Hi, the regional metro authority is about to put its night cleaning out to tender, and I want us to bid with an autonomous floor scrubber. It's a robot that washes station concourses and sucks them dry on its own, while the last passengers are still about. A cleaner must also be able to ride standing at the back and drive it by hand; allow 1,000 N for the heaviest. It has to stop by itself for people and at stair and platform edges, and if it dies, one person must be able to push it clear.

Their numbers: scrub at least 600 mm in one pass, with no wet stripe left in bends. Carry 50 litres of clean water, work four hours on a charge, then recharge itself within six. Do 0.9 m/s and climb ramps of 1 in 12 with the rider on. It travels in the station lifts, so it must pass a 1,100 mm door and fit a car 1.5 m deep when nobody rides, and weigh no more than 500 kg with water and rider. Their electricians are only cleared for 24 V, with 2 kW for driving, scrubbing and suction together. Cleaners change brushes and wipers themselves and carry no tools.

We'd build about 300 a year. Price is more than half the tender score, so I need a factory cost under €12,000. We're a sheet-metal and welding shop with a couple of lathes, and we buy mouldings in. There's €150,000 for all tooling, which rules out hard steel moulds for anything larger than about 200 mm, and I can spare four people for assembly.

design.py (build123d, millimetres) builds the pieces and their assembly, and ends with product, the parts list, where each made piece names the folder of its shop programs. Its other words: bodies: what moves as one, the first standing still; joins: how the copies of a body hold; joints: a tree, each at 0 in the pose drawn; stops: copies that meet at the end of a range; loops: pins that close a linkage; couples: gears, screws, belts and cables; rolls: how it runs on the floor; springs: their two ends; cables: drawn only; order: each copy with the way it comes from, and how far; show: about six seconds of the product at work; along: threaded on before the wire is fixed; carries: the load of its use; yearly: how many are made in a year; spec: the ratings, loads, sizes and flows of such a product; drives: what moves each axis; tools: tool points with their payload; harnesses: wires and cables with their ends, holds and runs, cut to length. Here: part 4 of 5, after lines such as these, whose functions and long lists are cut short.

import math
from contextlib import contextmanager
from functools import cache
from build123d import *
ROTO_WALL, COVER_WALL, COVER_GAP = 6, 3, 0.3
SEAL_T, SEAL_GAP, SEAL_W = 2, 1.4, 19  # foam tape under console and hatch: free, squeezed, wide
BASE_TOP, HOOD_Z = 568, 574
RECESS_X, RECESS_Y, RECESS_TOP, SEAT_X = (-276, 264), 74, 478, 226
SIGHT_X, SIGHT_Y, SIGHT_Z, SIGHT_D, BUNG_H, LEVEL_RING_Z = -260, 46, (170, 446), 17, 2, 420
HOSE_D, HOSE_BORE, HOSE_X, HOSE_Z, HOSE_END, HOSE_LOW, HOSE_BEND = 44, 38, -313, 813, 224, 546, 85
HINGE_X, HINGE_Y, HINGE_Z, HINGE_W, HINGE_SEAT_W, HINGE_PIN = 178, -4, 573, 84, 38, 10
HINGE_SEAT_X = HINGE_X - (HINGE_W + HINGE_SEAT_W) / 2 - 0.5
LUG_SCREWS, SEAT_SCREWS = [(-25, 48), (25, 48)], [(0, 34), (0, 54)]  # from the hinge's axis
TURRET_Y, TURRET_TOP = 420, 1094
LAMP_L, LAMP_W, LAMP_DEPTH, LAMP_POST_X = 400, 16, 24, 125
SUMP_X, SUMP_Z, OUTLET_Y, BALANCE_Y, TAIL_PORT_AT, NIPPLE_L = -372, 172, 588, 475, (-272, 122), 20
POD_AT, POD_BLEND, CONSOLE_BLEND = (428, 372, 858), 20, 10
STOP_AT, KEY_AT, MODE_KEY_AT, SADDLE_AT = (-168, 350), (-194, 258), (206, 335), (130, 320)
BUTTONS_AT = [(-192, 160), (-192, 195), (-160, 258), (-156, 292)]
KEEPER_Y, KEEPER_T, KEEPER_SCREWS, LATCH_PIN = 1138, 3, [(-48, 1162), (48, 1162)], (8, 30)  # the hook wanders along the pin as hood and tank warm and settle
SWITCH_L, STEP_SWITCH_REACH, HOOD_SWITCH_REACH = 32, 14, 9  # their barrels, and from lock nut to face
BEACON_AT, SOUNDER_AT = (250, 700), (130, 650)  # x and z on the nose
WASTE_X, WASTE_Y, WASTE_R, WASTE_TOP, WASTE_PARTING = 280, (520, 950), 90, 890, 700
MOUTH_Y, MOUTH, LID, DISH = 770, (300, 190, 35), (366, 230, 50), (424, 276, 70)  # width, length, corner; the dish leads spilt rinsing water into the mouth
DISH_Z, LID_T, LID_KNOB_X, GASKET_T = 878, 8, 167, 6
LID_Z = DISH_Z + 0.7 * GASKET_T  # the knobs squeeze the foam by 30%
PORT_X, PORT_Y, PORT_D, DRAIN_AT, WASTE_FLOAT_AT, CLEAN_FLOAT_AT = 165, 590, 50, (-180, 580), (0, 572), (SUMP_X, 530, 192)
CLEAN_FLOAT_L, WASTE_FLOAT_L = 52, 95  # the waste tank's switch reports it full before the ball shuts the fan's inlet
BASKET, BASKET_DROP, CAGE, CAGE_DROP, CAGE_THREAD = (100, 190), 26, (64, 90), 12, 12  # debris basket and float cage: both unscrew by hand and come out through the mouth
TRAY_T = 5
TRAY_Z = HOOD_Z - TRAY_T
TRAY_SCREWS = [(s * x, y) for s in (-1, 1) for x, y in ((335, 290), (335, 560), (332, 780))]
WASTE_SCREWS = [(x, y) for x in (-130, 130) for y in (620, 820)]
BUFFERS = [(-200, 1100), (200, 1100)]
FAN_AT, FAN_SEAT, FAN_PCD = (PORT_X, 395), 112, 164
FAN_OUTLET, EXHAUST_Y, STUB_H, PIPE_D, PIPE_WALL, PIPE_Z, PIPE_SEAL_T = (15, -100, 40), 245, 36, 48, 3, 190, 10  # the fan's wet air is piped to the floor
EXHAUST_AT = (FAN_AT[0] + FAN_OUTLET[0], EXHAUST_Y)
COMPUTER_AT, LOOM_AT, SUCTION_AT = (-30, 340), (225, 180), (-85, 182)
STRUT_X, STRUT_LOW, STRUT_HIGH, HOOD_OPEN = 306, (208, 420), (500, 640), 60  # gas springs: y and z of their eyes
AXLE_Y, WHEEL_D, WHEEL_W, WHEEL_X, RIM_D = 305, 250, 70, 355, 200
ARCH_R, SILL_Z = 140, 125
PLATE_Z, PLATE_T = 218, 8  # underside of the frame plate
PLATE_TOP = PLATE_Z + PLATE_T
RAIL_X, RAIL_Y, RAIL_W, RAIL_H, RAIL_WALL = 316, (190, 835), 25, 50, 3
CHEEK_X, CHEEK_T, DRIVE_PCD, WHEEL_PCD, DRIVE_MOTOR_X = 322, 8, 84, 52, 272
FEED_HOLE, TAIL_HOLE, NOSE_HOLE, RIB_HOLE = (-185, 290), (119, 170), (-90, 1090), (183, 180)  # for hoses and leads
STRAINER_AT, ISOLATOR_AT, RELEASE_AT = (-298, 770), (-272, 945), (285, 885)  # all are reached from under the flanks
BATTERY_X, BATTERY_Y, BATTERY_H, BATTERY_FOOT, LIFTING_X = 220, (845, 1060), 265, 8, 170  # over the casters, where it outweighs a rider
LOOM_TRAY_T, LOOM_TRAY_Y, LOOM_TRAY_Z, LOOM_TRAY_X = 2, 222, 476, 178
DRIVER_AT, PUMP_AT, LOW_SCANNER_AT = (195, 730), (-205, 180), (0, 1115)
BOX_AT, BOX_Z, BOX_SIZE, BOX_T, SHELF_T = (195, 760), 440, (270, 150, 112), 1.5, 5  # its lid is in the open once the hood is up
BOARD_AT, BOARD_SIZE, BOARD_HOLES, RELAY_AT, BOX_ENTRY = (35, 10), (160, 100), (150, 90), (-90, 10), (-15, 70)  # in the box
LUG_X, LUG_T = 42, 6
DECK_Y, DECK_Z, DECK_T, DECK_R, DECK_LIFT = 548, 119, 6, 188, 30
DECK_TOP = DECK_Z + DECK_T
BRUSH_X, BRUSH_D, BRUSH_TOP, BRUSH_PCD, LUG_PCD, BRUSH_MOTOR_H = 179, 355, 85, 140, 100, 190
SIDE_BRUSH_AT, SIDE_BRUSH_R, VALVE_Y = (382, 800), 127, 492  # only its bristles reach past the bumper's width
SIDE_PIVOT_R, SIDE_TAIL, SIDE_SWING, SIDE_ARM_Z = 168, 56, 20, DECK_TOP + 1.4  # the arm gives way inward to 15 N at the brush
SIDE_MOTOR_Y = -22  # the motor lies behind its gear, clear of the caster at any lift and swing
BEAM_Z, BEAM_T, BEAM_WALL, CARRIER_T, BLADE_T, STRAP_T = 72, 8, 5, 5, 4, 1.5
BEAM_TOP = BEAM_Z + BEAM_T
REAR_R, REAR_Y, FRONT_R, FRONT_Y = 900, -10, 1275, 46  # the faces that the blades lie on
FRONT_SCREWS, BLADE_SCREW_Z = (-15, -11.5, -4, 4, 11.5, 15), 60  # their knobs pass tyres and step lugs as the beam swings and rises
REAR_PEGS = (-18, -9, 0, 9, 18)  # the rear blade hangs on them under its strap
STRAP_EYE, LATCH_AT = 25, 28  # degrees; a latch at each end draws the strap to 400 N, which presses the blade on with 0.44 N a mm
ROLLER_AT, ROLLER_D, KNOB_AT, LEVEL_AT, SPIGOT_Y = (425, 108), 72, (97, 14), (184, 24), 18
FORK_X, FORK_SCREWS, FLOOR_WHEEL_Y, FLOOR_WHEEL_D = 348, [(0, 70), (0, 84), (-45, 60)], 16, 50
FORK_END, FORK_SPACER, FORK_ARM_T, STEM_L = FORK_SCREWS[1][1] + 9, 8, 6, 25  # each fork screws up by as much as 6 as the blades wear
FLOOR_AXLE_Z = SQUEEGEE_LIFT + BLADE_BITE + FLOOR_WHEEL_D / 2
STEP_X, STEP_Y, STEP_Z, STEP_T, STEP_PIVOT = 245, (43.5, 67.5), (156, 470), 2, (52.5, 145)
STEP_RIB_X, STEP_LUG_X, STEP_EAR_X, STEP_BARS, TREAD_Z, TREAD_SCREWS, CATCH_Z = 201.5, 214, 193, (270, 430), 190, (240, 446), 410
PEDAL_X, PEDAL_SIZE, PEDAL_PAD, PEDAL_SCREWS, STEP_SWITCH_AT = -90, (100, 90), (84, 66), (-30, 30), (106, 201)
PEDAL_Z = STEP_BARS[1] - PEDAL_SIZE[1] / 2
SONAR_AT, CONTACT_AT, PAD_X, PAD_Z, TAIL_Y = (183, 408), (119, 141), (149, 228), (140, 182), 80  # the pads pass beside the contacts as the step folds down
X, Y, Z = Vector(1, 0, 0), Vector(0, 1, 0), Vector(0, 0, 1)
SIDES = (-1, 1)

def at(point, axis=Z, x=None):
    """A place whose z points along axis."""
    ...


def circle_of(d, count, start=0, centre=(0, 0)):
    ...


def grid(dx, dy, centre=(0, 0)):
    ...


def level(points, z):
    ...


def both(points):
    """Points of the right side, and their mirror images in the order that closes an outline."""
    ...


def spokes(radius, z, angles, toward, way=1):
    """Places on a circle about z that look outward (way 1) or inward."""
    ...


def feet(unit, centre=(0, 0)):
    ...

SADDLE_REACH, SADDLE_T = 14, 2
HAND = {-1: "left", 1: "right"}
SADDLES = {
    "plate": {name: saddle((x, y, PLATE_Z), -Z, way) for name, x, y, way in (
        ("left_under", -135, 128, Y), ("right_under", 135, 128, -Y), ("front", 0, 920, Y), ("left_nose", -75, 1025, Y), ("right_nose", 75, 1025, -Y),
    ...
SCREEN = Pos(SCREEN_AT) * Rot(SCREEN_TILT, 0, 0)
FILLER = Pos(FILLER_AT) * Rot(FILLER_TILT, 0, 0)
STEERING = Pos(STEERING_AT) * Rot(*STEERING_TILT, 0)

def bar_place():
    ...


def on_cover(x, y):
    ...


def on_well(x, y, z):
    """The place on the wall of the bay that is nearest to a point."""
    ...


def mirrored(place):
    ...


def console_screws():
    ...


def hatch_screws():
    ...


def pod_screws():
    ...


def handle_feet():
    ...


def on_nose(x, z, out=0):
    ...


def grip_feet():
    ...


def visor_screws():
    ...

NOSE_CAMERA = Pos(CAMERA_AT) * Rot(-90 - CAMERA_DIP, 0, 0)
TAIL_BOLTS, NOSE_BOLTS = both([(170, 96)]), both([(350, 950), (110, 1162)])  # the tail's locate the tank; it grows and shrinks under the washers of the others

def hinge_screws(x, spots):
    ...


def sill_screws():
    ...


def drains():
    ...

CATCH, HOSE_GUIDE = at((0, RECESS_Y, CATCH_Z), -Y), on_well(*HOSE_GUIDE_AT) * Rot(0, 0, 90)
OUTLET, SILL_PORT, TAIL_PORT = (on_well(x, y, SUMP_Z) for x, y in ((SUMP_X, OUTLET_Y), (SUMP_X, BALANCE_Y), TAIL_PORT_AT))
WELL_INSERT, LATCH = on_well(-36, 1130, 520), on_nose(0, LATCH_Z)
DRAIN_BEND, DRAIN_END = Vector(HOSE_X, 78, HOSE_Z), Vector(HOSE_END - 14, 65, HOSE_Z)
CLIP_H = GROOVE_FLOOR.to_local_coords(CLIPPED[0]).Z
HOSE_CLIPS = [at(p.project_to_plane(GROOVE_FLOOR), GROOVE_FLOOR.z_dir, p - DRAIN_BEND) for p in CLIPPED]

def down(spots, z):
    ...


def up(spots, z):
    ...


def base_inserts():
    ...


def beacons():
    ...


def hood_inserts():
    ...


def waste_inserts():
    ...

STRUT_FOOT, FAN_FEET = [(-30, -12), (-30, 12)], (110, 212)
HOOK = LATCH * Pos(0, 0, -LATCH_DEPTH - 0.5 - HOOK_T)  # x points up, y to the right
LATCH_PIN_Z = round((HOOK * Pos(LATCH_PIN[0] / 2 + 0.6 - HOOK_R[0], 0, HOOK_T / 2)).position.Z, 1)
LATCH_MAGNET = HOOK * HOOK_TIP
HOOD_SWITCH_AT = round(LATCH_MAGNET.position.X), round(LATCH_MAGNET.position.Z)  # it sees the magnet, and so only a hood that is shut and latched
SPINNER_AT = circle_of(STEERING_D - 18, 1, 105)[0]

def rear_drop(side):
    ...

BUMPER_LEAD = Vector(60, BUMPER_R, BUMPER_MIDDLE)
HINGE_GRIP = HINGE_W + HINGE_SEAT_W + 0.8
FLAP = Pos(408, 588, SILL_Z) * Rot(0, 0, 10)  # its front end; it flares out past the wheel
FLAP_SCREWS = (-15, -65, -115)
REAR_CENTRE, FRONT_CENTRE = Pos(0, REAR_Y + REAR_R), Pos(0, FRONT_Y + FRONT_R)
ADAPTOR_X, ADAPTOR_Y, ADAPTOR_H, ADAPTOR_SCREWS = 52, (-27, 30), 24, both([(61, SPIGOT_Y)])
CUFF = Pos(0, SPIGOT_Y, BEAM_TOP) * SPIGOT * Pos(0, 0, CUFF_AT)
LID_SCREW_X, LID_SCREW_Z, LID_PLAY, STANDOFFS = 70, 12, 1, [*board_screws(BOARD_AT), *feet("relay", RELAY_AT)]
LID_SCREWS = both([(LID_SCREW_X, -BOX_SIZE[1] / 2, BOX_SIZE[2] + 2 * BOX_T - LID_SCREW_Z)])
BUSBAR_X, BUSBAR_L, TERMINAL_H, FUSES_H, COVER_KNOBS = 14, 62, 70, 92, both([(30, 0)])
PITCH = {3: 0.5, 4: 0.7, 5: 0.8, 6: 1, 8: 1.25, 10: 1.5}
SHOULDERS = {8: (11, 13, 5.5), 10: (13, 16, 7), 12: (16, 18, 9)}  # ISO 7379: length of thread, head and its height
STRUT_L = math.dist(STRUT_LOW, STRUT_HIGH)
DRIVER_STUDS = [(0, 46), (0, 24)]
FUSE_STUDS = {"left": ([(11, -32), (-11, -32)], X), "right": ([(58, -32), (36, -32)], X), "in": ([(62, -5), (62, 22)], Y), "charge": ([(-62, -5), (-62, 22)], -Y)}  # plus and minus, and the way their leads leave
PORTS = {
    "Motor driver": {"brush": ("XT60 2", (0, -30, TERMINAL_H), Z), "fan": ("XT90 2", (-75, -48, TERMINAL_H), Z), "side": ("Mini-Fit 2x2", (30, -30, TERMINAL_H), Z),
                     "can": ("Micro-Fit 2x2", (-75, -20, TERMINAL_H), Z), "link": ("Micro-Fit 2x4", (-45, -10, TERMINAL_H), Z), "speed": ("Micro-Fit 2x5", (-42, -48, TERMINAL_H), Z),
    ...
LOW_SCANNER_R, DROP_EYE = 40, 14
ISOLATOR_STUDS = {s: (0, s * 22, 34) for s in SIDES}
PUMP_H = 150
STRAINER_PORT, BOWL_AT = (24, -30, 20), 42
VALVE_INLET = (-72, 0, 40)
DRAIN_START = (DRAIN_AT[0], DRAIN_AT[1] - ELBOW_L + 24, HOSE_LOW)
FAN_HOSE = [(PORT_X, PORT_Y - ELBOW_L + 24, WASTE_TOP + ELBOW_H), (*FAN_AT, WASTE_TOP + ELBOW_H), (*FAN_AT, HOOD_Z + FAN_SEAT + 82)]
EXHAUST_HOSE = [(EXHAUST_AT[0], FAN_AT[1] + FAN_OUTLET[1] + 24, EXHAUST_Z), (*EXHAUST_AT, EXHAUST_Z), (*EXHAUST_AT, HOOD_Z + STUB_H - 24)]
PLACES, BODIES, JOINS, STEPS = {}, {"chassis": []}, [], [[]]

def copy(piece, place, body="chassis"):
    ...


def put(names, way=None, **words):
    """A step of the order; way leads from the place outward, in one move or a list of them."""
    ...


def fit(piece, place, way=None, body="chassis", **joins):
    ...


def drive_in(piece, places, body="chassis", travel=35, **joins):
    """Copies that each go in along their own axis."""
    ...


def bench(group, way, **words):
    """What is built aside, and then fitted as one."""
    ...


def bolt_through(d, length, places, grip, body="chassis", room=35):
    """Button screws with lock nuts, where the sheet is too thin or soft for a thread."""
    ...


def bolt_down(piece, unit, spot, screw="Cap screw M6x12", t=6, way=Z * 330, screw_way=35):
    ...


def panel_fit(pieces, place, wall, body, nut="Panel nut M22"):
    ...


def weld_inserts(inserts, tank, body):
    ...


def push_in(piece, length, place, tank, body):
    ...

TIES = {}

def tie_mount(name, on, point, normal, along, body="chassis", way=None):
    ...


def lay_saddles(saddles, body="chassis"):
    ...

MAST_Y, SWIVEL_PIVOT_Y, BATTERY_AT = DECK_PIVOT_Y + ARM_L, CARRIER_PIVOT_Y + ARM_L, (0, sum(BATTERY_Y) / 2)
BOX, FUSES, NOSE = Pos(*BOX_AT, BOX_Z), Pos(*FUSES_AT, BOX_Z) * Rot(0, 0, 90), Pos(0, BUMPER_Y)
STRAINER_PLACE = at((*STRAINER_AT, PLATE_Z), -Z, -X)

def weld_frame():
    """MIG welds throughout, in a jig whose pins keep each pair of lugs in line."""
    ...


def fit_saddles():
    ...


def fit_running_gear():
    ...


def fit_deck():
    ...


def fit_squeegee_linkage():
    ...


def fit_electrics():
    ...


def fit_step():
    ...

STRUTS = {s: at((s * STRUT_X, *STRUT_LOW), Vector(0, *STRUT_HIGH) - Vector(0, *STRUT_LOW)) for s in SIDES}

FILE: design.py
def fit_gas_springs():
    for s, strut in STRUTS.items():
        rod_down = strut * at((0, 0, STRUT_L), -Z)
        put([copy("Gas spring tube", rod_down, f"{HAND[s]} strut tube"), copy("Gas spring rod", rod_down, f"{HAND[s]} strut")], Z * 200)
        drive_in("Strut screw", [at((s * (RAIL_X - 20), *STRUT_LOW), X * -s)])


def fit_base():
    fit("Box lid", BOX * at((0, LID_PLAY / 2, BOX_SIZE[2] + 2 * BOX_T), -Z), Z * 60)
    drive_in("Cap screw M3x6", [BOX * at(p, -Y) * Pos(0, 0, BOX_T) for p in LID_SCREWS], travel=12)
    with bench("base", Z * 560):
        tank = fit("Base tank", Pos())
        weld_inserts(base_inserts(), tank, "chassis")
        drive_in("Drain boss", [OUTLET, SILL_PORT, TAIL_PORT, *drains()], weld=tank)
        drive_in("Drain plug", drains())
        drive_in("Step magnet", [CATCH])
        drive_in("Filler neck", [FILLER], weld=tank)  # a hot-plate weld, as for the elbows
        push_in("Float switch", CLEAN_FLOAT_L, on_well(*CLEAN_FLOAT_AT), tank, "chassis")
        drive_in("Filler cap", [FILLER])
        bungs = drive_in("Small bung", [at((SIGHT_X, RECESS_Y, z), -Y) for z in SIGHT_Z], press=tank)
        with bench("level tube", -Y * 70):
            tube = fit("Sight tube", Pos(SIGHT_X, SIGHT_Y, SIGHT_Z[0] + 10))
            fit("Sight sleeve", Pos(SIGHT_X, SIGHT_Y, SIGHT_Z[0] + 10), -Z * 30, crimp=tube)
            fit("Level ring", Pos(SIGHT_X, SIGHT_Y, LEVEL_RING_Z), Z * 30, press=tube)
            for z, way, bung in zip(SIGHT_Z, (Z, -Z), bungs):
                fit("Sight elbow", at((SIGHT_X, RECESS_Y - BUNG_H, z), -Y, way), -way * 40, press=[tube, bung])
        drive_in("Hinge seat", [Pos(s * HINGE_SEAT_X, HINGE_Y, HINGE_Z) for s in SIDES])
        drive_in("Countersunk screw M6x16", down(hinge_screws(HINGE_SEAT_X, SEAT_SCREWS), HINGE_Z))
        drive_in("Hose clip", [HOSE_GUIDE], travel=70)
        drive_in("Countersunk screw M6x16", [HOSE_GUIDE * Pos(0, 0, CLIP_H - HOSE_D / 2)], travel=80)
        drive_in("Button screw M5x12", lay_saddles({"well": WELL_INSERT * Pos(0, 0, 0.2)}))
        with bench("keeper", Z * 60):
            keeper = fit("Latch keeper", Pos())
            drive_in("Latch pin", [at((0, KEEPER_Y, LATCH_PIN_Z), Y)], weld=keeper)
            drive_in("Hood switch", [at((HOOD_SWITCH_AT[0], KEEPER_Y, HOOD_SWITCH_AT[1]), -Y)], travel=20)
        drive_in("Button screw M6x16", down(KEEPER_SCREWS, BASE_TOP + KEEPER_T))
    drive_in("Button screw M8x20", up(TAIL_BOLTS, PLATE_Z), travel=22)
    drive_in("End washer", up(NOSE_BOLTS, PLATE_Z))
    drive_in("Button screw M8x25", up(NOSE_BOLTS, PLATE_Z - 4))
    for port in (SILL_PORT, OUTLET):
        fit("Hose nipple", port, [Plane(port).z_dir * 16, Y * (700 - port.position.Y), -X * 130])
    drive_in("Hose nipple", [TAIL_PORT], travel=12)
    bolt_down("Battery", "battery", BATTERY_AT, "Button screw M8x16", BATTERY_FOOT, Z * 400)  # the open hood leaves a hoist room over it
    fit("Terminal cover", FUSES * Pos(0, 0, FUSES_H), Z * 60)
    drive_in("Hatch knob", [FUSES * p for p in down(COVER_KNOBS, FUSES_H + 2)])
    left = Pos(-FLAP.position.X, FLAP.position.Y, SILL_Z) * Rot(0, 0, -FLAP.orientation.Z)
    for bracket in (left * Pos(0, -130) * Rot(0, 0, 180), FLAP):
        fit("Flap bracket", bracket, -Z * 130)
    drive_in("Button screw M6x16", [p * Pos(0, 0, 3) for p in sill_screws()])
    for s, place in zip(SIDES, (left, FLAP)):
        fit("Side flap", place * Pos(2 * s - 2, 0), X * s * 50)
        fit("Flap strap", place * Pos(s * (4 + STRAP_T / 2) - STRAP_T / 2, 0), X * s * 50)
        bolt_through(5, 16, [place * at((s * (4 + STRAP_T), y, -20), X * s) for y in FLAP_SCREWS], STRAP_T + 4 + 3, room=12)


def fit_hose(names, spigots):
    """The clamps are hung on the spigots; each cuff is pushed in under its clamp, which is then tightened."""
    for spigot, mouth in spigots.items():
        drive_in("Hose clamp", [mouth * Pos(0, 0, 12)], "hood", 60, clamp=names[0])
        JOINS.append([names[0], spigot, "press"])
    put(names, in_place="threaded")  # bent into place by hand


def build_tray():
    tray = fit("Hood tray", Pos(0, 0, TRAY_Z), None, "hood")
    fit("Exhaust stub", Pos(*EXHAUST_AT, HOOD_Z), Z * 20, "hood", weld=tray)  # TIG, all round
    fit("Exhaust seal", Pos(*EXHAUST_AT, TRAY_Z - PIPE_SEAL_T), -Z * 20, "hood", glue=tray)
    fit("Tray grommet", Pos(*LOOM_AT, TRAY_Z), Z * 20, "hood")
    fit("Hose grommet", Pos(*SUCTION_AT, TRAY_Z), Z * 20, "hood")
    bolt_through(5, 16, lay_saddles(SADDLES["hood tray"], "hood"), SADDLE_T + TRAY_T, "hood")
    for s in SIDES:
        bracket = Pos(s * (STRUT_X - 10), STRUT_HIGH[0], HOOD_Z) * Rot(0, 0, 90 - 90 * s)
        with bench(f"{HAND[s]} strut bracket", Z * 40):
            name = fit("Strut bracket", bracket, None, "hood")
            drive_in("Weld boss", [bracket * at((-5, 0, STRUT_HIGH[1] - HOOD_Z), -X)], "hood", weld=name)
        bolt_through(6, 20, [bracket * p for p in down(STRUT_FOOT, 5)], 5 + TRAY_T, "hood")
    fan = Pos(*FAN_AT, HOOD_Z + FAN_SEAT)
    with bench("fan", Z * 100):
        fit("Fan bracket", Pos(*FAN_AT, HOOD_Z), None, "hood")
        put([copy("Suction fan", fan, "hood"), copy("Fan rotor", fan, "fan rotor")], Z * 120)
        bolt_through(5, 12, [fan * p for p in down(circle_of(FAN_PCD, 4, 45), 3)], 3 + 2, "hood", 120)
    bolt_through(6, 16, down(grid(*FAN_FEET, FAN_AT), HOOD_Z + 2), 2 + TRAY_T, "hood")
    fit("Computer", Pos(*COMPUTER_AT, HOOD_Z), Z * 240, "hood")
    bolt_through(5, 16, down(feet("computer", COMPUTER_AT), HOOD_Z + 3), 3 + TRAY_T, "hood")
    with bench("waste tank", Z * 300):
        tank = fit("Waste tank", Pos(), None, "hood")
        weld_inserts(waste_inserts(), tank, "hood")
        fit("Inlet elbow", Pos(-PORT_X, PORT_Y, WASTE_TOP), Z * 150, "hood", weld=tank)
        fit("Float shut-off", Pos(PORT_X, PORT_Y, WASTE_TOP), Z * 150, "hood", weld=tank)
        for piece, s, drop in (("Debris basket", -1, BASKET_DROP), ("Float cage", 1, CAGE_DROP)):
            fit(piece, Pos(s * PORT_X, PORT_Y, WASTE_TOP - drop), [-Z * 20, Vector(-s * PORT_X, MOUTH_Y - PORT_Y), Z * 300], "hood")
        push_in("Long float switch", WASTE_FLOAT_L, Pos(*WASTE_FLOAT_AT, WASTE_TOP), tank, "hood")
        fit("Lid gasket", Pos(0, MOUTH_Y, DISH_Z), Z * 70, "hood")
        fit("Tank lid", Pos(0, MOUTH_Y, LID_Z), Z * 70, "hood")
        drive_in("Lid knob", down(both([(LID_KNOB_X, MOUTH_Y)]), LID_Z + LID_T), "hood")
    drive_in("Button screw M6x16", up(WASTE_SCREWS, TRAY_Z), "hood")
    fit("Drain elbow", Pos(*DRAIN_AT, HOOD_Z) * Rot(0, 180, 0), -Z * 40, "hood", weld=tank)
    fit_hose([copy("Fan hose", Pos(), "hood")], {"Float shut-off-1": at(FAN_HOSE[0], -Y, Z), "Suction fan-1": at(FAN_HOSE[-1], Z, -Y)})
    fit_hose([copy("Exhaust hose", Pos(), "hood")], {"Suction fan-1": at(EXHAUST_HOSE[0], -Y, Z), "Exhaust stub-1": at(EXHAUST_HOSE[-1], Z, X)})


def fit_hood():
    with bench("upper body", [Y * 16, Z * 200], turn={"at": (0, KEEPER_SCREWS[0][1], LATCH_PIN_Z), "axis": -X, "angle": 1}):  # nose first, then the tail onto its hinges
        build_tray()
        with bench("hood", Z * 420):
            hood = fit("Hood", Pos(), None, "hood")
            lugs = hinge_screws(HINGE_X, LUG_SCREWS)
            weld_inserts(hood_inserts(), hood, "hood")
            drive_in("Hose clip", HOSE_CLIPS, "hood", 70)
            drive_in("Countersunk screw M6x16", [p * Pos(0, 0, CLIP_H - HOSE_D / 2) for p in HOSE_CLIPS], "hood", 80)
            drive_in("Buffer", up(BUFFERS, HOOD_Z), "hood", press=hood)
            for s in SIDES:
                fit("Hinge lug", Pos(s * HINGE_X, HINGE_Y, HINGE_Z), -Z * 50, "hood")
            drive_in("Countersunk screw M6x16", up(lugs, HINGE_Z - 4), "hood")
            for piece, way, spots in (("Handle", Z, handle_feet()), ("Hood grip", Y + Z, grip_feet())):
                fit(piece, Pos(), way * 60, "hood")
                drive_in("Button screw M6x16", [p * Pos(0, 0, 4) for p in spots], "hood", 18)
            for piece, place in (*(("Beacon", place) for place in beacons()), ("Sounder", on_nose(*SOUNDER_AT))):
                panel_fit([(piece, None)], place, ROTO_WALL + 0.25, "hood")
            panel_fit([("Latch housing", None), ("Latch spindle", "hood latch")], LATCH, ROTO_WALL + 0.1, "hood")
            hook, = drive_in("Latch hook", [HOOK], "hood latch", -15)
            drive_in("Latch magnet", [LATCH_MAGNET], "hood latch", -15, glue=hook)
            drive_in("Wide washer", [HOOK * Rot(180, 0, 0)], "hood latch")
            drive_in("Button screw M6x16", [HOOK * at((0, 0, -3), -Z)], "hood latch")
        drive_in("Wide washer", up(TRAY_SCREWS, TRAY_Z), "hood")
        drive_in("Button screw M6x20", up(TRAY_SCREWS, TRAY_Z - 3), "hood")
        fit_hose([copy("Drain hose", Pos(), "hood"), copy("Drain cap", at(DRAIN_END, X, (0, 0.6, 1)), "hood")], {"Drain elbow-1": at(DRAIN_START, -Y, X)})
    for s in SIDES:
        pin = at((s * (HINGE_X + HINGE_W / 2 + 0.2), HINGE_Y, HINGE_Z), X * s)
        fit("Hinge pin", pin, X * s * 300)
        fit("Hinge clip", pin * Pos(0, 0, -HINGE_GRIP - 1.02), -Y * 30)
        drive_in("Strut screw", [at((s * (STRUT_X + 10), *STRUT_HIGH), X * s)], "hood", 170)


def fit_covers():
    with bench("console", Z * 200):
        console = fit("Console", Pos(), None, "hood")
        fit("Console seal", Pos(), -Z * 200, "hood", glue=console)
        put([copy("Touchscreen", SCREEN, "hood"), copy("Display", SCREEN, "hood")], Plane(SCREEN).z_dir * 60)
        JOINS.append(["Touchscreen-1", console, "glue"])  # foam tape
        for name, x, y, way in (("screen_left", -70, 30, X), ("buttons", -70, -20, X), ("screen_right", 60, 0, Plane(SCREEN).y_dir)):
            tie_mount(name, "Touchscreen-1", (SCREEN * Pos(x, y, -22)).position, -Plane(SCREEN).z_dir, way, "hood")
        bar = bar_place() * Pos(0, 0, 2.5)
        board = bar * Pos(0, 0, -LAMP_DEPTH - 1.6)
        lens = drive_in("Light lens", [bar], "hood", glue=console)[0]
        drive_in("Lamp post", [bar * Rot(0, 0, turn) * Pos(LAMP_POST_X, 0, -LAMP_DEPTH) for turn in (0, 180)], "hood", -30, glue=lens)
        drive_in("Lamp board", [board], "hood", -30)
        drive_in("Tapping screw 2.9x9.5", [board * p for p in up(both([(LAMP_POST_X, 0)]), 0)], "hood", 15)
        turret = Pos(0, TURRET_Y, TURRET_TOP)
        put([copy("Laser scanner", turret, "hood"), copy("Scanner cap", turret, "hood")], Z * 40)
        drive_in("Button screw M5x12", [turret * p for p in up(both([(36, 0)]), -COVER_WALL)], "hood")
        for piece, spot in (("Stop button", STOP_AT), ("Key switch", KEY_AT), ("Mode switch", MODE_KEY_AT)):
            panel_fit([(piece, None)], on_cover(*spot), COVER_WALL + 0.4, "hood")
        for piece, spot in zip(("Drive button", "Drive button", "Push button", "Push button"), BUTTONS_AT):  # reverse, forward, horn and reset
            panel_fit([(piece, None)], on_cover(*spot), COVER_WALL + 0.15, "hood", "Panel nut M12")
        panel_fit([("Steering encoder", None), ("Steering shaft", "steering wheel")], STEERING, COVER_WALL, "hood")
        lay_saddles({"saddle": on_cover(*SADDLE_AT) * at((0, 0, -COVER_WALL - 0.35), -Z, Y)}, "hood")
        bolt_through(5, 12, [on_cover(*SADDLE_AT)], COVER_WALL + 2.35, "hood")
    drive_in("Button screw M5x12", console_screws(), "hood", 20)
    drive_in("Steering wheel", [STEERING * Pos(0, 0, 6)], "steering wheel")
    drive_in("Button screw M5x12", [STEERING * Pos(0, 0, 23)], "steering wheel")
    drive_in("Spinner", [STEERING * Pos(*SPINNER_AT, 28)], "steering wheel")
    for s, piece in zip(SIDES, ("Left pod", "Right pod")):
        side = mirrored if s < 0 else lambda place: place
        with bench(f"{HAND[s]} pod", X * s * 160):
            fit(piece, Pos(), None, "hood")
            panel_fit([("Camera", None)], side(at(POD_AT, X)), COVER_WALL, "hood")
        drive_in("Button screw M5x12", [side(p) for p in pod_screws()], "hood", 20)
    with bench("visor", Vector(0, 100, 40)):
        fit("Camera visor", Pos(), None, "hood")
        panel_fit([("Camera", None)], NOSE_CAMERA, COVER_WALL, "hood")
    drive_in("Button screw M5x12", visor_screws(), "hood", 20)
    with bench("hatch", Z * 150):
        hatch = fit("Hatch", Pos(), None, "hood")
        fit("Hatch seal", Pos(), -Z * 150, "hood", glue=hatch)
    drive_in("Hatch knob", hatch_screws(), "hood")


def fit_squeegee():
    body = "squeegee"
    with bench("squeegee beam", -Y * 220):
        plate = fit("Beam plate", Pos(0, 0, BEAM_Z), None, body)
        for end, centre in (("Rear", REAR_CENTRE), ("Front", FRONT_CENTRE)):
            fit(f"{end} wall", centre, -Z * 40, body, weld=plate)  # TIG stitches, sealed between, so that the beam stays flat
        drive_in("Blade peg", [REAR_CENTRE * p for p in spokes(REAR_R + BLADE_T - 8.2, BLADE_SCREW_Z, REAR_PEGS, -90)], body, weld="Rear wall-1")
        pins = drive_in("Catch pin", [REAR_CENTRE * p for p in spokes(REAR_R - BEAM_WALL, BLADE_SCREW_Z, (-LATCH_AT, LATCH_AT), -90)], body, weld="Rear wall-1")
        put([copy("Rear blade", REAR_CENTRE, body)], in_place="wound")  # laid round the wall, from peg to peg
        strap = fit("Rear strap", REAR_CENTRE, -Y * 160, body)
        for s, pin in zip(SIDES, pins):
            latch, = drive_in("Strap latch", [REAR_CENTRE * Rot(0, 0, s * LATCH_AT) * at((0, -REAR_R - BLADE_T, BLADE_SCREW_Z), -Y, X * -s)], body, clamp=pin)
            JOINS.append([latch, strap, "clamp"])
        for piece in ("Front blade", "Front strap"):
            fit(piece, FRONT_CENTRE, Y * 160, body)
        drive_in("Hatch knob", [FRONT_CENTRE * p for p in spokes(FRONT_R - BLADE_T - STRAP_T, BLADE_SCREW_Z, FRONT_SCREWS, -90, -1)], body)
        fit("Suction adaptor", Pos(0, SPIGOT_Y, BEAM_TOP), Z * 40, body)
        drive_in("Button screw M5x12", down(ADAPTOR_SCREWS, BEAM_TOP + 4), body)
        drive_in("Hose cuff", [CUFF], body, 40, press="Suction adaptor-1")
        drive_in("Spirit level", down(both([LEVEL_AT]), BEAM_TOP), body, glue=plate)
        for s in SIDES:
            x, y = s * ROLLER_AT[0], ROLLER_AT[1]
            fit("Tip roller", Pos(x, y, BEAM_TOP + 0.2), Z * 40, f"{HAND[s]} tip roller")
            drive_in("Roller screw", down([(x, y)], BEAM_TOP + 16), body)
            screws = [(s * (FORK_X + u), v) for u, v in FORK_SCREWS]
            fork, arm_top = Pos(s * FORK_X, FLOOR_WHEEL_Y), BEAM_TOP + FORK_SPACER + FORK_ARM_T
            drive_in("Fork spacer", down(screws, BEAM_TOP), body)
            with bench(f"{HAND[s]} fork", Z * 60):
                drive_in("Wheel stem", [fork * Pos(0, 0, BEAM_TOP + 2)], body, weld=fit("Wheel fork", fork * Pos(0, 0, BEAM_TOP), None, body))
                fit("Fork arm", Pos(s * FORK_X, 0, arm_top - FORK_ARM_T / 2) * Rot(0, 90 - 90 * s, 0), Z * 30, body)
                drive_in("Nut M8", [fork * Pos(0, 0, arm_top)], body)  # locks the wheel's height
            drive_in("Button screw M5x20", down(screws, arm_top), body)
            axle = at((s * FORK_X, FLOOR_WHEEL_Y, FLOOR_AXLE_Z), X * s)
            fit("Floor wheel", axle, -Y * 60, f"{HAND[s]} floor wheel")
            drive_in("Wheel screw", [axle * Pos(0, 0, 12.5)], body, 45)
            drive_in("Lock nut M6", [axle * at((0, 0, -12.5), -Z)], body, 14)
    drive_in("Squeegee knob", down(both([KNOB_AT]), BEAM_TOP + CARRIER_T), body, 14)


for stage in (weld_frame, fit_saddles, fit_running_gear, fit_deck, fit_squeegee_linkage, fit_electrics, fit_step, fit_base, fit_hood, fit_covers, fit_squeegee):
    stage()


# ---- Wiring
def end(on, by, point, out, **words):
    return {"on": on, "by": by, "at": Vector(point), "out": out, **words}


def behind(on, place, depth, by="lead"):
    """An end on the back of a unit that sits in a panel."""
    return end(on, by, (place * Pos(0, 0, -depth)).position, -Plane(place).z_dir, row=Plane(place).x_dir)


def studs(on, place, spots, out):
    plus, minus = ((place * Pos(*p, TERMINAL_H)).position for p in spots)
    return end(on, "ring M6", (plus + minus) / 2, out, row=Z, pins={"1": plus, "2": minus})


def ties(**bundles):
    """Cable ties on the named mounts, round bundles of the given diameters."""
    return {name: {"tie": mount, "at": point + normal * (6.5 + d / 2), "along": way} for name, d in bundles.items() for mount, point, normal, way in [TIES[name]]}


def wires(nets, first, second, size, amps, colours="red black"):
    """Wires on pins that count on from those named."""
    (a, i), (b, j) = first.split("."), second.split(".")
    return [[net, f"{a}.{int(i) + k}", f"{b}.{int(j) + k}", f"{size} mm2 flex {colour}", amps] for k, (net, colour) in enumerate(zip(nets.split(), colours.split() * 4))]


def cable(kind, d, first, second, amps, nets=""):
    (a, _, i), (b, _, j) = first.partition("."), second.partition(".")
    cores = [[net, str(int(i) + k), str(int(j) + k), colour, amps] for k, (net, colour) in enumerate(zip(nets.split(), "brown white green yellow grey pink blue red".split()))]
    return {"kind": kind, "d": d, "from": a, "to": b, **({"cores": cores} if cores else {"amps": amps} if amps else {})}


def harness(name, after, ends, runs, holds=None, wires=(), cables=()):
    return {"name": name, "after": after, "ends": ends, "holds": holds or {}, "runs": runs, "wires": list(wires), "cables": list(cables)}


def braid(*via):
    return {"via": list(via), "cover": "braid"}


CAN_PAIR = "2x0.34 screened twisted pair"
NUMBER = {-1: 1, 1: 2}


def plug(piece, port, number=1):
    """The end that goes into a unit's socket."""
    by, *mouth = next(ports for unit, ports in PORTS.items() if unit in piece)[port]
    face = Plane(PLACES[piece][number - 1] * at(*mouth))
    return end(f"{piece}-{number}", by, face.origin, face.z_dir, row=face.x_dir)


def on_fuses(pair):
    return studs("Fuse block-1", FUSES, *FUSE_STUDS[pair])


def driver_supply(s, run, holds=None):
    ends = {"fuse": on_fuses(HAND[s]), "driver": studs(f"Motor driver-{NUMBER[s]}", Pos(s * DRIVER_AT[0], DRIVER_AT[1], PLATE_TOP), DRIVER_STUDS, X * -s)}
    return harness(f"Supply {HAND[s]}", "Bumper-1", ends, [run], holds, wires("VM GND", "fuse.1", "driver.1", 16, 48))

def wheel_cables(s):
    motor, x = f"Drive gearmotor-{NUMBER[s]}", s * DRIVE_MOTOR_X
    ends = {"motor": end(motor, "lead", (x, AXLE_Y + 39, 270), Y), "encoder": end(motor, "lead", (x, AXLE_Y + 28, 383), Y),
            **{port: plug("Motor driver", (port, s), NUMBER[s]) for port in ("power", "signal")}}
    axle, rail = f"{HAND[s]}_axle", f"{HAND[s]}_rail"
    return harness(f"Wheel {HAND[s]}", "Bumper-1", ends, [["motor", 116, axle, 81, rail, 135, "power"], ["encoder", 205, axle], [rail, 145, "signal"]], ties(**{axle: 15, rail: 15}), cables=[
        cable("3x2.5 cable", 9, "motor.1", "power.1", 14, "U V W"), cable("8x0.25 screened cable", 6.5, "encoder.1", "signal.1", 0.6, "+5V 0V A /A B /B BRAKE+ BRAKE-")])


def brush_lead(s):
    return end(f"Brush motor-{NUMBER[s]}", "lead", (s * BRUSH_X, DECK_Y, DECK_TOP + BRUSH_MOTOR_H), Z)


# Plug pairs on the loom tray, where hood and step part from the chassis: the harness beyond, the plug, its place, and the way toward the main loom
PAIRS = {**{name: ("Hood loom", by, (x, 410, LOOM_TRAY_Z + 12), Y) for name, by, x in (("hand_pair", "M12 8", 50), ("fan_pair", "XT90 2", 76), ("hood_pair", "Deutsch 12", 115), ("lan_pair", "M12 8", 152))},
         **{name: (loom, by, (x, LOOM_TRAY_Y - 9, 370), Z) for name, loom, by, x in (("left_pair", "Step left", "M8 3", -120), ("pedal_pair", "Step left", "M8 4", -140),
                                                                                    ("right_pair", "Step right", "M8 3", 94), ("switch_pair", "Step switch", "M8 4", 76))}}


def pairs(loom):
    """The halves of the plug pairs that belong to a harness."""
    main = loom == "Main loom"
    return {name: end("Loom tray-1", by, point, way if main else -way, row=X, mates=f"{beyond if main else 'Main loom'}.{name}") for name, (beyond, by, point, way) in PAIRS.items() if main or loom == beyond}


def data_cable(name, after, kind, d, unit, socket, run, holds=None):
    return harness(name, after, {"unit": unit, "computer": socket}, [["computer", *run, "unit"]], holds, cables=[cable(kind, d, "computer", "unit", 0.8)])


def step_loom(s, ends=(), runs=(), cables=()):
    side, x = HAND[s], s * SONAR_AT[0]
    run = [f"{side}_pair", 190, (s * (TAIL_HOLE[0] + 8), TAIL_HOLE[1], PLATE_Z), f"{side}_under", 185, (s * (CONTACT_AT[0] + 30), TAIL_Y + 3, 180), f"{side}_step", 120,
           (x, STEP_Y[1] - 4.5, STEP_BARS[0] + LUG_T / 2), f"{side}_tread", 69, "sonar"]
    sonar = end(f"Range sensor-{NUMBER[s]}", "lead", (x, STEP_Y[0] + 12, SONAR_AT[1] - 11), -Z)
    return harness(f"Step {side}", "@step", {**pairs(f"Step {side}"), "sonar": sonar, **dict(ends)}, [run, *runs], ties(**{f"{side}_{name}": 4 + 2 * len(cables) for name in ("under", "step", "tread")}),
                   cables=[cable("3x0.14 cable", 3.2, f"{side}_pair.1", "sonar.1", 0.05, f"+5V ECHO_{side[0].upper()} GND"), *cables])


def charge_lead(s, net, pin, colour, rise, **bundles):
    rear, front = (f"{HAND[s]}_charge_{name}" for name in ("rear", "front"))
    ends = {"contact": end(f"Dock contact-{NUMBER[s]}", "lead", (s * CONTACT_AT[0], TAIL_Y, CONTACT_AT[1]), Y), "fuse": end("Fuse block-1", "ring M6", on_fuses("charge")["pins"][pin], -Y, row=Z)}
    return harness(f"Charge {HAND[s]}", "@step", ends, [["contact", *rise, rear, 85, front, 352, "fuse"]], ties(**bundles, **{rear: 6, front: 6}), wires(net, "contact.1", "fuse.1", 10, 40, colour))


def on_pump(s):
    return end("Pump-1", "fitting", (PUMP_AT[0] + s * 20, PUMP_AT[1], PLATE_TOP + PUMP_H), Z)


def on_isolator(s):
    return end("Isolator-1", "ring M8", Vector(*ISOLATOR_AT, PLATE_TOP) + ISOLATOR_STUDS[s], Z, row=Y * s)


def main_stud(pin):
    return end("Fuse block-1", "ring M6", on_fuses("in")["pins"][pin], Y, row=Z)


def on_nipple(k):
    return behind(f"Hose nipple-{k}", PLACES["Hose nipple"][k - 1] * Rot(180, 0, 0), NIPPLE_L, "fitting")


def on_strainer(s):
    return behind("Strainer-1", STRAINER_PLACE * at((s * STRAINER_PORT[0], *STRAINER_PORT[1:]), Y), 0, "fitting")


def on_drop_sensor(k, **words):
    return {**behind(f"Drop sensor-{k}", PLACES["Drop sensor"][k - 1] * at((0, 0, DROP_EYE), Y, Z), 12, "M8 3"), "keyed": "numbered sleeves", **words}


PEDAL_NETS, DRIVE_NETS = "TEST1 RIDER1 TEST2 RIDER2", {way: f"VS GND {way.upper()} {way.upper()}_HELD" for way in ("reverse", "forward")}
ENTRY = Vector(BOX_AT[0] + BOX_ENTRY[0], BOX_AT[1] - BOX_SIZE[1] / 2, BOX_Z + BOX_ENTRY[1])
MAIN_LOOM = harness("Main loom", "@step", {
    **{name: {"board": "Controller board-1", "ref": f"J{k}", "keyed": "numbered sleeves"} for k, name in enumerate(("supply", "can", "lifts", "water", "sonars"), 1)},
    **{port: {**plug("Safety relay", port), "keyed": "coding keys"} for port in PORTS["Safety relay"]},
    **pairs("Main loom"),
    "fuse": plug("Fuse block", "control"),
    "coil": plug("Contactor", "coil"),
    "edge": end("Bumper-1", "M8 4", NOSE.position + BUMPER_LEAD, -Y),
    **{name: end("Low scanner-1", "M12 8", (x, LOW_SCANNER_AT[1] - LOW_SCANNER_R, PLATE_Z - 22), -Y, keyed="A and X coding") for name, x in (("scanner", 14), ("fields", -14))},
    **{f"{HAND[s]}_drop": on_drop_sensor(NUMBER[s]) for s in SIDES},
    **{f"{HAND[s]}_rear_drop": on_drop_sensor(NUMBER[s] + 2, exit=Plane(rear_drop(s)).x_dir * s) for s in SIDES},
    "latched": {**behind("Hood switch-1", PLACES["Hood switch"][0] * Rot(180, 0, 0), SWITCH_L - HOOD_SWITCH_REACH, "M8 4"), "after": "Battery-1"},
    "speed": plug("Motor driver", "speed", 2),
    "driver": plug("Motor driver", "can", 2),
    "deck": plug("Deck actuator", "motor"),
    "squeegee": plug("Squeegee actuator", "motor"),
    "pump": plug("Pump", "motor"),
    "float": {**behind("Float switch-1", on_well(*CLEAN_FLOAT_AT) * Rot(180, 0, 0), BUNG_H + 12, "M8 3"), "after": "Battery-1"},
    "fan_out": plug("Motor driver", "fan", 2),
}, [
    ["supply", 125, "box"], ["lifts", 135, "box"], ["water", 145, "box"], ["sonars", 160, "box"], ["can", 175, "box"], ["keys", 125, "box"], ["stops", 110, "box"], ["sensors", 100, "box"],
    ["guards", 150, "box"], ["motion", 145, "box"],
    braid("box", 135, "fork", 210, "tray_front", 100, "tray_rear"),
    braid("fork", 160, "rise"), ["rise", 140, "driver"], ["rise", 145, "fan_out"], ["rise", 175, "speed"],
    braid("fork", 340, (50, 500, 510), "mast", 315, (-50, 700, 390), "cross", 190, "front"), ["mast", 155, "fuse"], braid("mast", 280, (-170, 655, 470), "coil"),
    ["front", 125, "scanner"], ["front", 125, "fields"], ["front", 140, "right_nose", 205, "edge"], ["right_nose", 150, "right_drop"],
    ["front", 140, "left_nose", 150, "left_drop"], ["left_nose", 400, (*NOSE_HOLE, PLATE_Z), "well", 115, "latched"],
    ["fork", 175, "hand_pair"], ["fork", 180, "fan_pair"], ["fork", 155, "hood_pair"], ["fork", 140, "lan_pair"],
    ["mast", 225, (-45, 470, 445), "deck"], ["tray_rear", 90, "squeegee"], ["tray_rear", 305, "right_pair"], ["tray_rear", 270, "switch_pair"],
    braid("tray_rear", 185, "tray_left"), ["tray_left", 275, "pump"], ["tray_left", 165, "left_pair"], ["tray_left", 200, "pedal_pair"],
    ["tray_left", 405, (-160, 210, 440), (FEED_HOLE[0], FEED_HOLE[1] - 9, PLATE_Z), "left_rear", 135, (-STEP_LUG_X, RIB_HOLE[0], RIB_HOLE[1] + 9), "left_rear_drop"],
    ["tray_left", 575, (-165, 210, 440), (FEED_HOLE[0] - 9, FEED_HOLE[1], PLATE_Z), (-205, 425, 200), "sump", 120, "float"],
    ["tray_rear", 490, (58, 210, 470), (TAIL_HOLE[0] + 3, TAIL_HOLE[1] - 8, PLATE_Z), "right_rear", 110, (STEP_LUG_X, RIB_HOLE[0], RIB_HOLE[1] + 9), "right_rear_drop"],
], {
    "box": {"at": ENTRY + Y * 18, "along": Y}, "fork": {"at": ENTRY + (-30, -105, -12), "along": (0.3, 1, 0)},
    **ties(mast=14, cross=12, front=12, left_nose=6, right_nose=5, rise=12, tray_front=12, tray_rear=12, tray_left=8, left_rear=4, right_rear=4, sump=3), "well": {**ties(well=4)["well"], "after": "Battery-1"},
}, [
    *wires("VM GND", "fuse.1", "supply.1", 1.3, 6),
    *wires("VBAT GND", "fuse.3", "hood_pair.1", 0.75, 2.5), *wires("VBAT", "fuse.5", "hood_pair.3", 0.75, 0.5), *wires("KEY", "hood_pair.4", "keys.1", 0.75, 0.5, "orange"), *wires("GND", "fuse.6", "keys.2", 0.75, 0.5, "black"),
    *wires("S11 S12 S21 S22 RESET1 RESET2", "keys.3", "hood_pair.5", 0.34, 0.05, "yellow white"),
    *wires("EDGE1 EDGE2", "stops.1", "edge.1", 0.25, 0.01, "brown white"), *wires("COIL+ COIL- MIRROR1 MIRROR2", "stops.3", "coil.1", 0.5, 0.4, "red black grey grey"),
    *wires("ENABLE1 ENABLE2", "stops.7", "driver.3", 0.25, 0.02, "yellow white"),
    *wires("DECK_A DECK_B", "lifts.1", "deck.1", 0.5, 2.5, "brown blue"), *wires("SQ_A SQ_B", "lifts.3", "squeegee.1", 0.5, 2.5, "brown blue"),
    *wires("PUMP_A PUMP_B", "water.1", "pump.1", 0.75, 1), *wires("FLOAT GND", "water.3", "float.1", 0.25, 0.01, "white black"), *wires("FAN+ FAN-", "fan_out.1", "fan_pair.1", 5.3, 19),
], [
    cable(CAN_PAIR, 4.2, "can.1", "driver.1", 0.1, "CANH CANL"), cable(CAN_PAIR, 4.2, "can.3", "keys.9", 0.1, "CANH CANL"), cable(CAN_PAIR, 4.2, "keys.11", "hood_pair.11", 0.1, "CANH CANL"),
    cable("Cat6", 5, "scanner", "lan_pair", 0.4),
    cable("3x0.14 cable", 3.2, "sonars.1", "left_pair.1", 0.05, "+5V ECHO_L GND"), cable("3x0.14 cable", 3.2, "sonars.4", "right_pair.1", 0.05, "+5V ECHO_R GND"),
    cable("4x0.14 cable", 3.5, "stops.9", "pedal_pair.1", 0.05, PEDAL_NETS), cable("3x0.14 cable", 3.2, "sensors.7", "switch_pair.1", 0.05, "VS FOLDED GND"),
    cable("3x0.14 cable", 3.2, "sensors.1", "left_drop.1", 0.05, "VS FLOOR_L GND"), cable("3x0.14 cable", 3.2, "sensors.4", "right_drop.1", 0.05, "VS FLOOR_R GND"),
    cable("3x0.14 cable", 3.2, "sensors.10", "left_rear_drop.1", 0.05, "VS REAR_L GND"), cable("3x0.14 cable", 3.2, "guards.1", "right_rear_drop.1", 0.05, "VS REAR_R GND"),
    cable("4x0.14 cable", 3.5, "guards.4", "latched.1", 0.05, "VS HOOD1 GND HOOD2"), cable("6x0.14 cable", 4.4, "guards.8", "fields.1", 0.3, "VS GND NEAR1 NEAR2 FAR1 FAR2"),
    cable("8x0.14 screened twisted pair", 5.4, "motion.1", "speed.1", 0.02, "A_L /A_L B_L /B_L A_R /A_R B_R /B_R"),
    cable("8x0.14 cable", 4.8, "motion.9", "hand_pair.1", 0.02, " ".join(DRIVE_NETS.values())),
])
HOOD_LOOM = harness("Hood loom", "@upper body", {
    **pairs("Hood loom"), "computer": plug("Computer", "supply"), "lan": plug("Computer", "lan"), "fan": plug("Suction fan", "motor"),
    "stop": behind("Stop button-1", on_cover(*STOP_AT), 40, "ferrule"), "key": behind("Key switch-1", on_cover(*KEY_AT), 40, "ferrule"), "reset": behind("Push button-2", on_cover(*BUTTONS_AT[3]), 20, "solder"),
    **{way: behind(f"Drive button-{k + 1}", on_cover(*BUTTONS_AT[k]), 20) for k, way in enumerate(DRIVE_NETS)},
}, [
    ["hand_pair", 135, "tray_right"], ["fan_pair", 140, "tray_right"], ["hood_pair", 125, "tray_right"], ["lan_pair", 120, "tray_right"],
    braid("tray_right", 105, "loop", 580, (170, 190, 340), (*LOOM_AT, 420), (*LOOM_AT, HOOD_Z), "tray"),
    ["tray", 125, "computer"], ["tray", 140, "lan"], ["tray", 240, (70, 330, 640), "fan"], braid("tray", 505, "screen_left"), ["screen_left", 170, "stop"], ["screen_left", 140, "key"], ["screen_left", 120, "reset"],
    ["screen_left", 175, "reverse"], ["screen_left", 150, "forward"],
], ties(tray_right=15, loop=15, tray=15, screen_left=9), [
    *wires("VBAT", "hood_pair.1", "key.1", 0.75, 2.5), *wires("ON", "key.2", "computer.1", 0.75, 2.5, "orange"), *wires("GND", "hood_pair.2", "computer.2", 0.75, 2.5, "black"),
    *wires("VBAT KEY", "hood_pair.3", "key.3", 0.75, 0.5, "red orange"), *wires("S11 S12 S21 S22", "hood_pair.5", "stop.1", 0.34, 0.05, "yellow white"),
    *wires("RESET1 RESET2", "hood_pair.9", "reset.1", 0.34, 0.05, "yellow white"), *wires("FAN+ FAN-", "fan_pair.1", "fan.1", 5.3, 19),
], [cable(CAN_PAIR, 4.2, "hood_pair.11", "computer.3", 0.1, "CANH CANL"), cable("Cat6", 5, "lan_pair", "lan", 0.4),
    *(cable("4x0.14 cable", 3.5, f"hand_pair.{1 + 4 * k}", f"{way}.1", 0.02, nets) for k, (way, nets) in enumerate(DRIVE_NETS.items()))])
CONSOLE_LOOM = harness("Console loom", "@upper body", {
    "io": plug("Computer", "io"), "lamp": {"board": "Lamp board-1", "ref": "J1"},
    "mode": behind("Mode switch-1", on_cover(*MODE_KEY_AT), 40, "ferrule"), "wheel": behind("Steering encoder-1", STEERING, 34),
    "float": end("Long float switch-1", "lead", (*WASTE_FLOAT_AT, WASTE_TOP + BUNG_H + 12), Z),
    "horn": behind("Push button-1", on_cover(*BUTTONS_AT[2]), 20, "solder"),
}, [
    braid("io", 235, "fork", 330, "screen_right"), ["fork", 205, "float"], ["screen_right", 260, "lamp"], ["screen_right", 235, "mode"], ["screen_right", 180, "wheel"],
    ["screen_right", 155, "buttons", 130, "horn"],
], {"fork": {"at": (-20, 440, 800), "along": Z}, **ties(screen_right=7, buttons=3)}, [
    *wires("+12V GND", "io.1", "lamp.1", 0.2, 0.2), *wires("MODE MODE_COM", "io.3", "mode.1", 0.25, 0.01, "violet black"), *wires("FULL FULL_COM", "io.5", "float.1", 0.25, 0.01, "white black"),
    *wires("HORN HORN_COM", "io.11", "horn.1", 0.25, 0.01, "grey black"),
], [cable("4x0.14 cable", 3.8, "io.7", "wheel.1", 0.05, "+5V 0V A B")])
NOSE_LOOM = harness("Nose loom", "@upper body", {
    "usb": plug("Computer", "nose"), "warning": plug("Computer", "warning"), "camera": behind("Camera-3", NOSE_CAMERA, 22, "USB-C"), "sounder": behind("Sounder-1", on_nose(*SOUNDER_AT), 26, "ferrule"),
    **{side: behind(f"Beacon-{k}", place, 26, "ferrule") for k, (side, place) in enumerate(zip(HAND.values(), beacons()), 1)},
}, [
    ["usb", 315, (-240, 520, 590), "tank_rear", 122, "tank_side", 122, "tank_front", 195, "nose_left", 235, "nose_right"], ["warning", 340, (-236, 522, 598), "tank_rear"],
    ["tank_front", 285, "left"], ["nose_left", 345, (-60, 1080, 720), "camera"], ["nose_right", 225, "sounder"], ["nose_right", 255, "right"],
], ties(tank_rear=8, tank_side=8, tank_front=8, nose_left=7, nose_right=5), cables=[
    cable("USB cable", 4, "usb", "camera", 0.8), *(cable("2x0.14 cable", 3.2, f"warning.{pin}", f"{name}.1", 0.2, f"{name.upper()} GND") for pin, name in ((1, "left"), (3, "right"), (5, "sounder"))),
])
HARNESSES = [
    harness("Battery", "Battery-1", {"battery": plug("Battery", "power"), "minus": main_stud("2"), "isolator": on_isolator(1)}, [["battery", 200, "minus"], ["battery", 470, (-235, 960, 505), "isolator"]],
            wires=[*wires("BAT+", "battery.1", "isolator.1", 35, 85, "red"), *wires("GND", "battery.2", "minus.1", 35, 85, "black")]),
    harness("Main lead", "Battery-1", {"isolator": on_isolator(-1), "fuse": main_stud("1")}, [["isolator", 370, (-245, 900, 510), "fuse"]], wires=wires("MAIN+", "isolator.1", "fuse.1", 35, 85, "red")),
    harness("Battery data", "Battery-1", {"battery": plug("Battery", "data"), "driver": {**plug("Motor driver", "can"), "keyed": "numbered sleeves"}}, [["battery", 250, "driver"]], cables=[cable(CAN_PAIR, 4.2, "battery.1", "driver.1", 0.1, "CANH CANL")]),
    driver_supply(-1, ["fuse", 305, (-85, 758, 400), "driver"]),
    driver_supply(1, ["fuse", 300, (-80, 825, 400), "supply", 220, "driver"], ties(supply=13)),
    *map(wheel_cables, SIDES),
    harness("Driver link", "Bumper-1", {"left": plug("Motor driver", "link"), "right": plug("Motor driver", "link", 2)}, [["left", 460, (0, 700, 345), "right"]],
            cables=[cable("8x0.14 screened twisted pair", 5.4, "left.1", "right.1", 0.1, "CANH CANL ENABLE1 ENABLE2 A_L /A_L B_L /B_L")]),
    harness("Deck left", "Bumper-1", {"brush": brush_lead(-1), "power": plug("Motor driver", "brush")}, [["brush", 300, (-187, 625, 420), "power"]], wires=wires("M+ M-", "power.1", "brush.1", 2.5, 15)),
    harness("Deck right", "Bumper-1", {"brush": brush_lead(1), "power": plug("Motor driver", "brush", 2)}, [["brush", 300, (187, 625, 420), "power"]], wires=wires("M+ M-", "power.1", "brush.1", 2.5, 15)),
    harness("Side brush and valve", "Bumper-1", {"side": end("Side motor-1", "lead", (SIDE_BRUSH_AT[0] - 125, SIDE_BRUSH_AT[1] + SIDE_MOTOR_Y, SIDE_ARM_Z + DECK_T + 25), -X),
                                                 "valve": end("Solenoid valve-1", "lead", (20, VALVE_Y, DECK_TOP + 45), X), "plug": plug("Motor driver", "side", 2)},
            [["side", 135, "deck", 295, (222, 615, 250), "motor"], ["valve", 300, (105, 505, 280), "motor"], braid("motor", 255, (222, 630, 400), "plug")], ties(deck=4, motor=6),
            [*wires("SIDE+ SIDE-", "plug.1", "side.1", 0.75, 2.5), *wires("VALVE+ VALVE-", "plug.3", "valve.1", 0.5, 0.4)]),
    charge_lead(-1, "CHARGE-", "2", "black", [425, (6 - TAIL_HOLE[0], TAIL_HOLE[1] + 2, PLATE_Z), (-85, 230, 380)]),
    charge_lead(1, "CHARGE+", "1", "red", [270, (TAIL_HOLE[0] - 2, TAIL_HOLE[1] + 6, PLATE_Z), "post", 245, (30, 250, 420)], post=6),
    MAIN_LOOM,
    step_loom(-1, {"pedal": end("Pedal-1", "lead", (PEDAL_X - PEDAL_SIZE[0] / 2, sum(STEP_Y) / 2, PEDAL_Z - 12), -X)},
              [["pedal_pair", 185, (-TAIL_HOLE[0] - 6, TAIL_HOLE[1] - 6, PLATE_Z), "left_under"], ["left_tread", 70, "pedal"]], [cable("4x0.14 cable", 3.5, "pedal_pair.1", "pedal.1", 0.05, PEDAL_NETS)]),
    step_loom(1),
    harness("Step switch", "Step switch-1", {**pairs("Step switch"), "switch": behind("Step switch-1", PLACES["Step switch"][0] * Rot(180, 0, 0), SWITCH_L - STEP_SWITCH_REACH)},
            [["switch", 215, (TAIL_HOLE[0] - 7, TAIL_HOLE[1] - 4, PLATE_Z), "switch_pair"]], cables=[cable("3x0.14 cable", 3.2, "switch_pair.1", "switch.1", 0.05, "VS FOLDED GND")]),
    HOOD_LOOM,
    harness("Balance hose", "Hose nipple-3", {"tail": on_nipple(3), "sill": on_nipple(1)}, [["tail", 185, (-STEP_LUG_X, RIB_HOLE[0], SUMP_Z + 2), "rib_rear", 55, "rib_front", 225, "sill"]], ties(rib_rear=10, rib_front=10),
            cables=[cable("PU hose", 10, "tail", "sill", 0)]),
    harness("Sump hose", "Hose nipple-3", {"tank": on_nipple(2), "strainer": on_strainer(1)}, [["tank", 185, "strainer"]], cables=[cable("PU hose", 10, "tank", "strainer", 0)]),
    harness("Feed hose", "Hose nipple-3", {"strainer": on_strainer(-1), "pump": on_pump(1)},
            [["strainer", 81, "feed_front", 112, "feed_side", 170, "feed_rear", 500, (FEED_HOLE[0] + 3, FEED_HOLE[1] + 3, PLATE_Z), (FEED_HOLE[0], 235, 440), "pump"]], ties(feed_front=10, feed_side=10, feed_rear=10), cables=[cable("PU hose", 10, "strainer", "pump", 0)]),
    harness("Solution hose", "@step", {"pump": on_pump(-1), "valve": end("Solenoid valve-1", "fitting", Vector(0, VALVE_Y, DECK_TOP) + Vector(VALVE_INLET), Z)},
            [["pump", 250, "hose", 525, (-160, 520, 420), (-80, 500, 300), "valve"]], ties(hose=10), cables=[cable("PU hose", 10, "pump", "valve", 0)]),
    CONSOLE_LOOM,
    data_cable("Screen", "@upper body", "USB cable", 4.5, behind("Touchscreen-1", SCREEN * Pos(0, 30), 22, "USB-C"), plug("Computer", "screen"), [520]),
    data_cable("Scanner", "@upper body", "Cat6", 5, behind("Laser scanner-1", Pos(0, TURRET_Y, TURRET_TOP), 0), plug("Computer", "scanner"), [560, "saddle", 200], ties(saddle=5)),
    data_cable("Left camera", "@upper body", "USB cable", 4, behind("Camera-1", mirrored(at(POD_AT, X)), 22, "USB-C"), plug("Computer", "left"), [560]),
    data_cable("Right camera", "@upper body", "USB cable", 4, behind("Camera-2", at(POD_AT, X), 22, "USB-C"), plug("Computer", "right"), [600, (200, 470, 840)]),
    NOSE_LOOM,
]


# ---- Pieces
STEEL, STAINLESS, ALUMINIUM, SHEET_ALUMINIUM, ACETAL = "mild steel S235", "stainless steel 304", "aluminium 6061-T6", "aluminium 5052-H32", "acetal (POM)"
WHITE, BLACK_PAINT, STEP_PAINT, RED_RUBBER = "#ececee plastic", "#18191a paint", "#20211f paint", "#a8434c rubber"
MADE = {  # material and finish: pieces
    ("HDPE", "#1b1c1d plastic"): ["Base tank", "Waste tank"],
    ("HDPE", WHITE): ["Hood"],
    ("ABS", WHITE): ["Console", "Hatch", "Left pod", "Right pod", "Lamp post"],
    ("ASA", "#292b33 plastic"): ["Hose cowl"],
    ("PA12", "black plastic"): ["Camera visor", "Suction adaptor"],
    ("PC V0", "clear"): ["Terminal cover"],
    ("PA6-GF30", "#d9dcd8 plastic"): ["Steering wheel"],
    ("acrylic", "#9fe3ff plastic"): ["Light lens"],
    ("acrylic", "clear"): ["Tank lid"],
    (STEEL, BLACK_PAINT): ["Frame rail", "Cross tube", "Deck mast", "Lift post", "Lift guide", "Strut post", "Bumper band", "Lift arm", "Deck plate", "Deck cheek",
                           "Deck band", "Flap bracket", "Flap strap", "Carrier plate", "Carrier cheek", "Fan bracket", "Box shelf", "Fuse shelf", "Bumper post", "Sensor tab", "Strainer guard", "Cowl tab", "Pitch lug"],
    (STAINLESS, BLACK_PAINT): ["Exhaust pipe"],
    ("structural steel S355", BLACK_PAINT): ["Frame plate", "Wheel cheek", "Step lug", "Tail plate", "Step ear", "Step bar", "Side arm", "Strut bracket"],
    ("structural steel S690", BLACK_PAINT): ["Step rib"],
    (STEEL, STEP_PAINT): ["Step panel", "Step tread"],
    ("galvanised steel DX51D", "zinc steel"): ["Control box", "Box lid"],
    (STAINLESS, "stainless steel"): ["Beam plate", "Rear wall", "Front wall", "Rear strap", "Front strap", "Skirt strap", "Wheel fork", "Fork arm", "Centring spring", "Side spring", "Latch hook", "Latch keeper"],
    ("stainless steel 303", "stainless steel"): ["Link pin", "Pitch pin", "Actuator pin", "Hinge pin", "Swivel post"],
    ("steel C45", "zinc steel"): ["Axle", "Bearing spacer"],
    (ALUMINIUM, "aluminium"): ["Bearing housing", "Rim", "Brush hub", "Swivel block"],
    ("aluminium 6063-T6", "white paint"): ["Hinge lug"],
    ("aluminium 6063-T6", BLACK_PAINT): ["Hinge seat"],
    ("aluminium 6063-T6", "aluminium"): ["Exhaust stub"],
    (SHEET_ALUMINIUM, "aluminium"): ["Hood tray", "Loom tray"],
    ("copper", "tin"): ["Busbar"],
    (ACETAL, "black plastic"): ["Arm bush", "Pin spacer", "Swivel bush", "Floor wheel", "Fender roller", "Anti-tip roller"],
    (ACETAL, "#e2b52e plastic"): ["Tip roller"],
    ("rubber NR", "#9a9ea1 rubber"): ["Tyre"],
    ("rubber NR", RED_RUBBER): ["Rear blade", "Front blade"],
    ("rubber EPDM", "black rubber"): ["Deck skirt", "Side flap", "Step pad"],
    ("foam", "black rubber"): ["Lid gasket", "Exhaust seal"],  # closed-cell EPDM
    ("FR4", "green plastic"): ["Controller board", "Lamp board"],
}


def thread(d, start, way, length, male=False, pitch=None):
    return {"male": male, "d": d, "pitch": pitch or PITCH[d], "from": start, "to": Vector(start) + way * length}


def tapped(d, points, way, length):
    return [thread(d, p, way, length) for p in points]


def unit(name, finish, grams, threads=(), material=None):
    return {"bought": name, "finish": finish, "grams": grams, **({"threads": list(threads)} if threads else {}), **({"material": material} if material else {})}


def shoulder(d, length):
    return unit(f"shoulder screw ISO 7379 {d} x {length} M{d - 2}, A2", "stainless steel", round(d * d * (length + 2.4 * d) / 160), [thread(d - 2, (0, 0, -length), -Z, SHOULDERS[d][0], True)], STAINLESS)


def stud(d, length, pitch=None):
    return [thread(d, (0, 0, 0), -Z, length, True, pitch)]


DRIVE = "brushless gear motor 24 V 400 W, 32:1 hollow-shaft bevel gearbox, safety encoder, spring brake with cable release"
BRUSH_DRIVE, SIDE_DRIVE = "brush gear motor 24 V 350 W, 12:1, 250 rpm, sealed", "worm gear motor 24 V 50 W, 100 rpm"
DECK_RAM, SQUEEGEE_RAM = (f"self-locking linear actuator 24 V 1000 N, stroke {stroke}, with end switches" for stroke in (80, 40))
CASTER, GAS_SPRING, FAN = "swivel castor 160 x 45, polyurethane, 200 kg", "gas spring 8/19, stroke 260, 300 N, damped, with a lock at full stroke", "suction motor with bypass fan and tangential outlet, 24 V 450 W, 18 kPa"
SCANNER, SCREEN_UNIT, ENCODER, SONAR = "16-beam laser scanner 8 W, power over Ethernet", "9 inch touchscreen, USB-C", "panel encoder 5 V with 10 mm flatted shaft", "ultrasonic range sensor 5 V, M22"
DRAIN, BRUSH = "corrugated drain hose 38 with cuffs and cap", "disc brush 355, polypropylene, with keeper ring"
STRAINER, PEDAL = "in-line bowl strainer with shut-off tap, mounting flange and push-in elbows 10", "flat foot switch 24 V with two presence contacts, IP67"
HOOD_LATCH = "quarter-turn latch M22 with wing, detents and an 8 square, die-cast"
SEAL_TAPE = f"self-adhesive EPDM foam tape {SEAL_W} x {SEAL_T}"
BARREL, BLACK, GREY = stud(22, 20, 1), "black plastic", "dark grey paint"
BOUGHT = {
    "Drive gearmotor": unit(DRIVE, GREY, 7500, tapped(8, level(circle_of(DRIVE_PCD, 4, 45), -CHEEK_T), -Z, 16)),
    "Drive output": unit(DRIVE, "steel", 320),
    "Bearing outer ring": {"bought": "BEARING 6005"},
    "Bearing inner ring": {"bought": "BEARING 6005"},
    "Shaft seal": unit("shaft seal DIN 3760 30 x 47 x 7", "black rubber", 14, material="rubber NBR"),
    "Axle key": unit("key DIN 6885 A 6 x 6 x 50", "steel", 14, material="steel C45"),
    "Brush key": unit("key DIN 6885 A 6 x 6 x 22", "steel", 6, material="steel C45"),
    "End washer": unit("thick washer DIN 6340 M8, A2", "stainless steel", 11, material=STAINLESS),
    "Weld boss": unit("round weld nut M8, 16 x 8", BLACK_PAINT, 9, [thread(8, (0, 0, 0), Z, 8)], STEEL),
    "Caster plate": unit(CASTER, "zinc steel", 800),
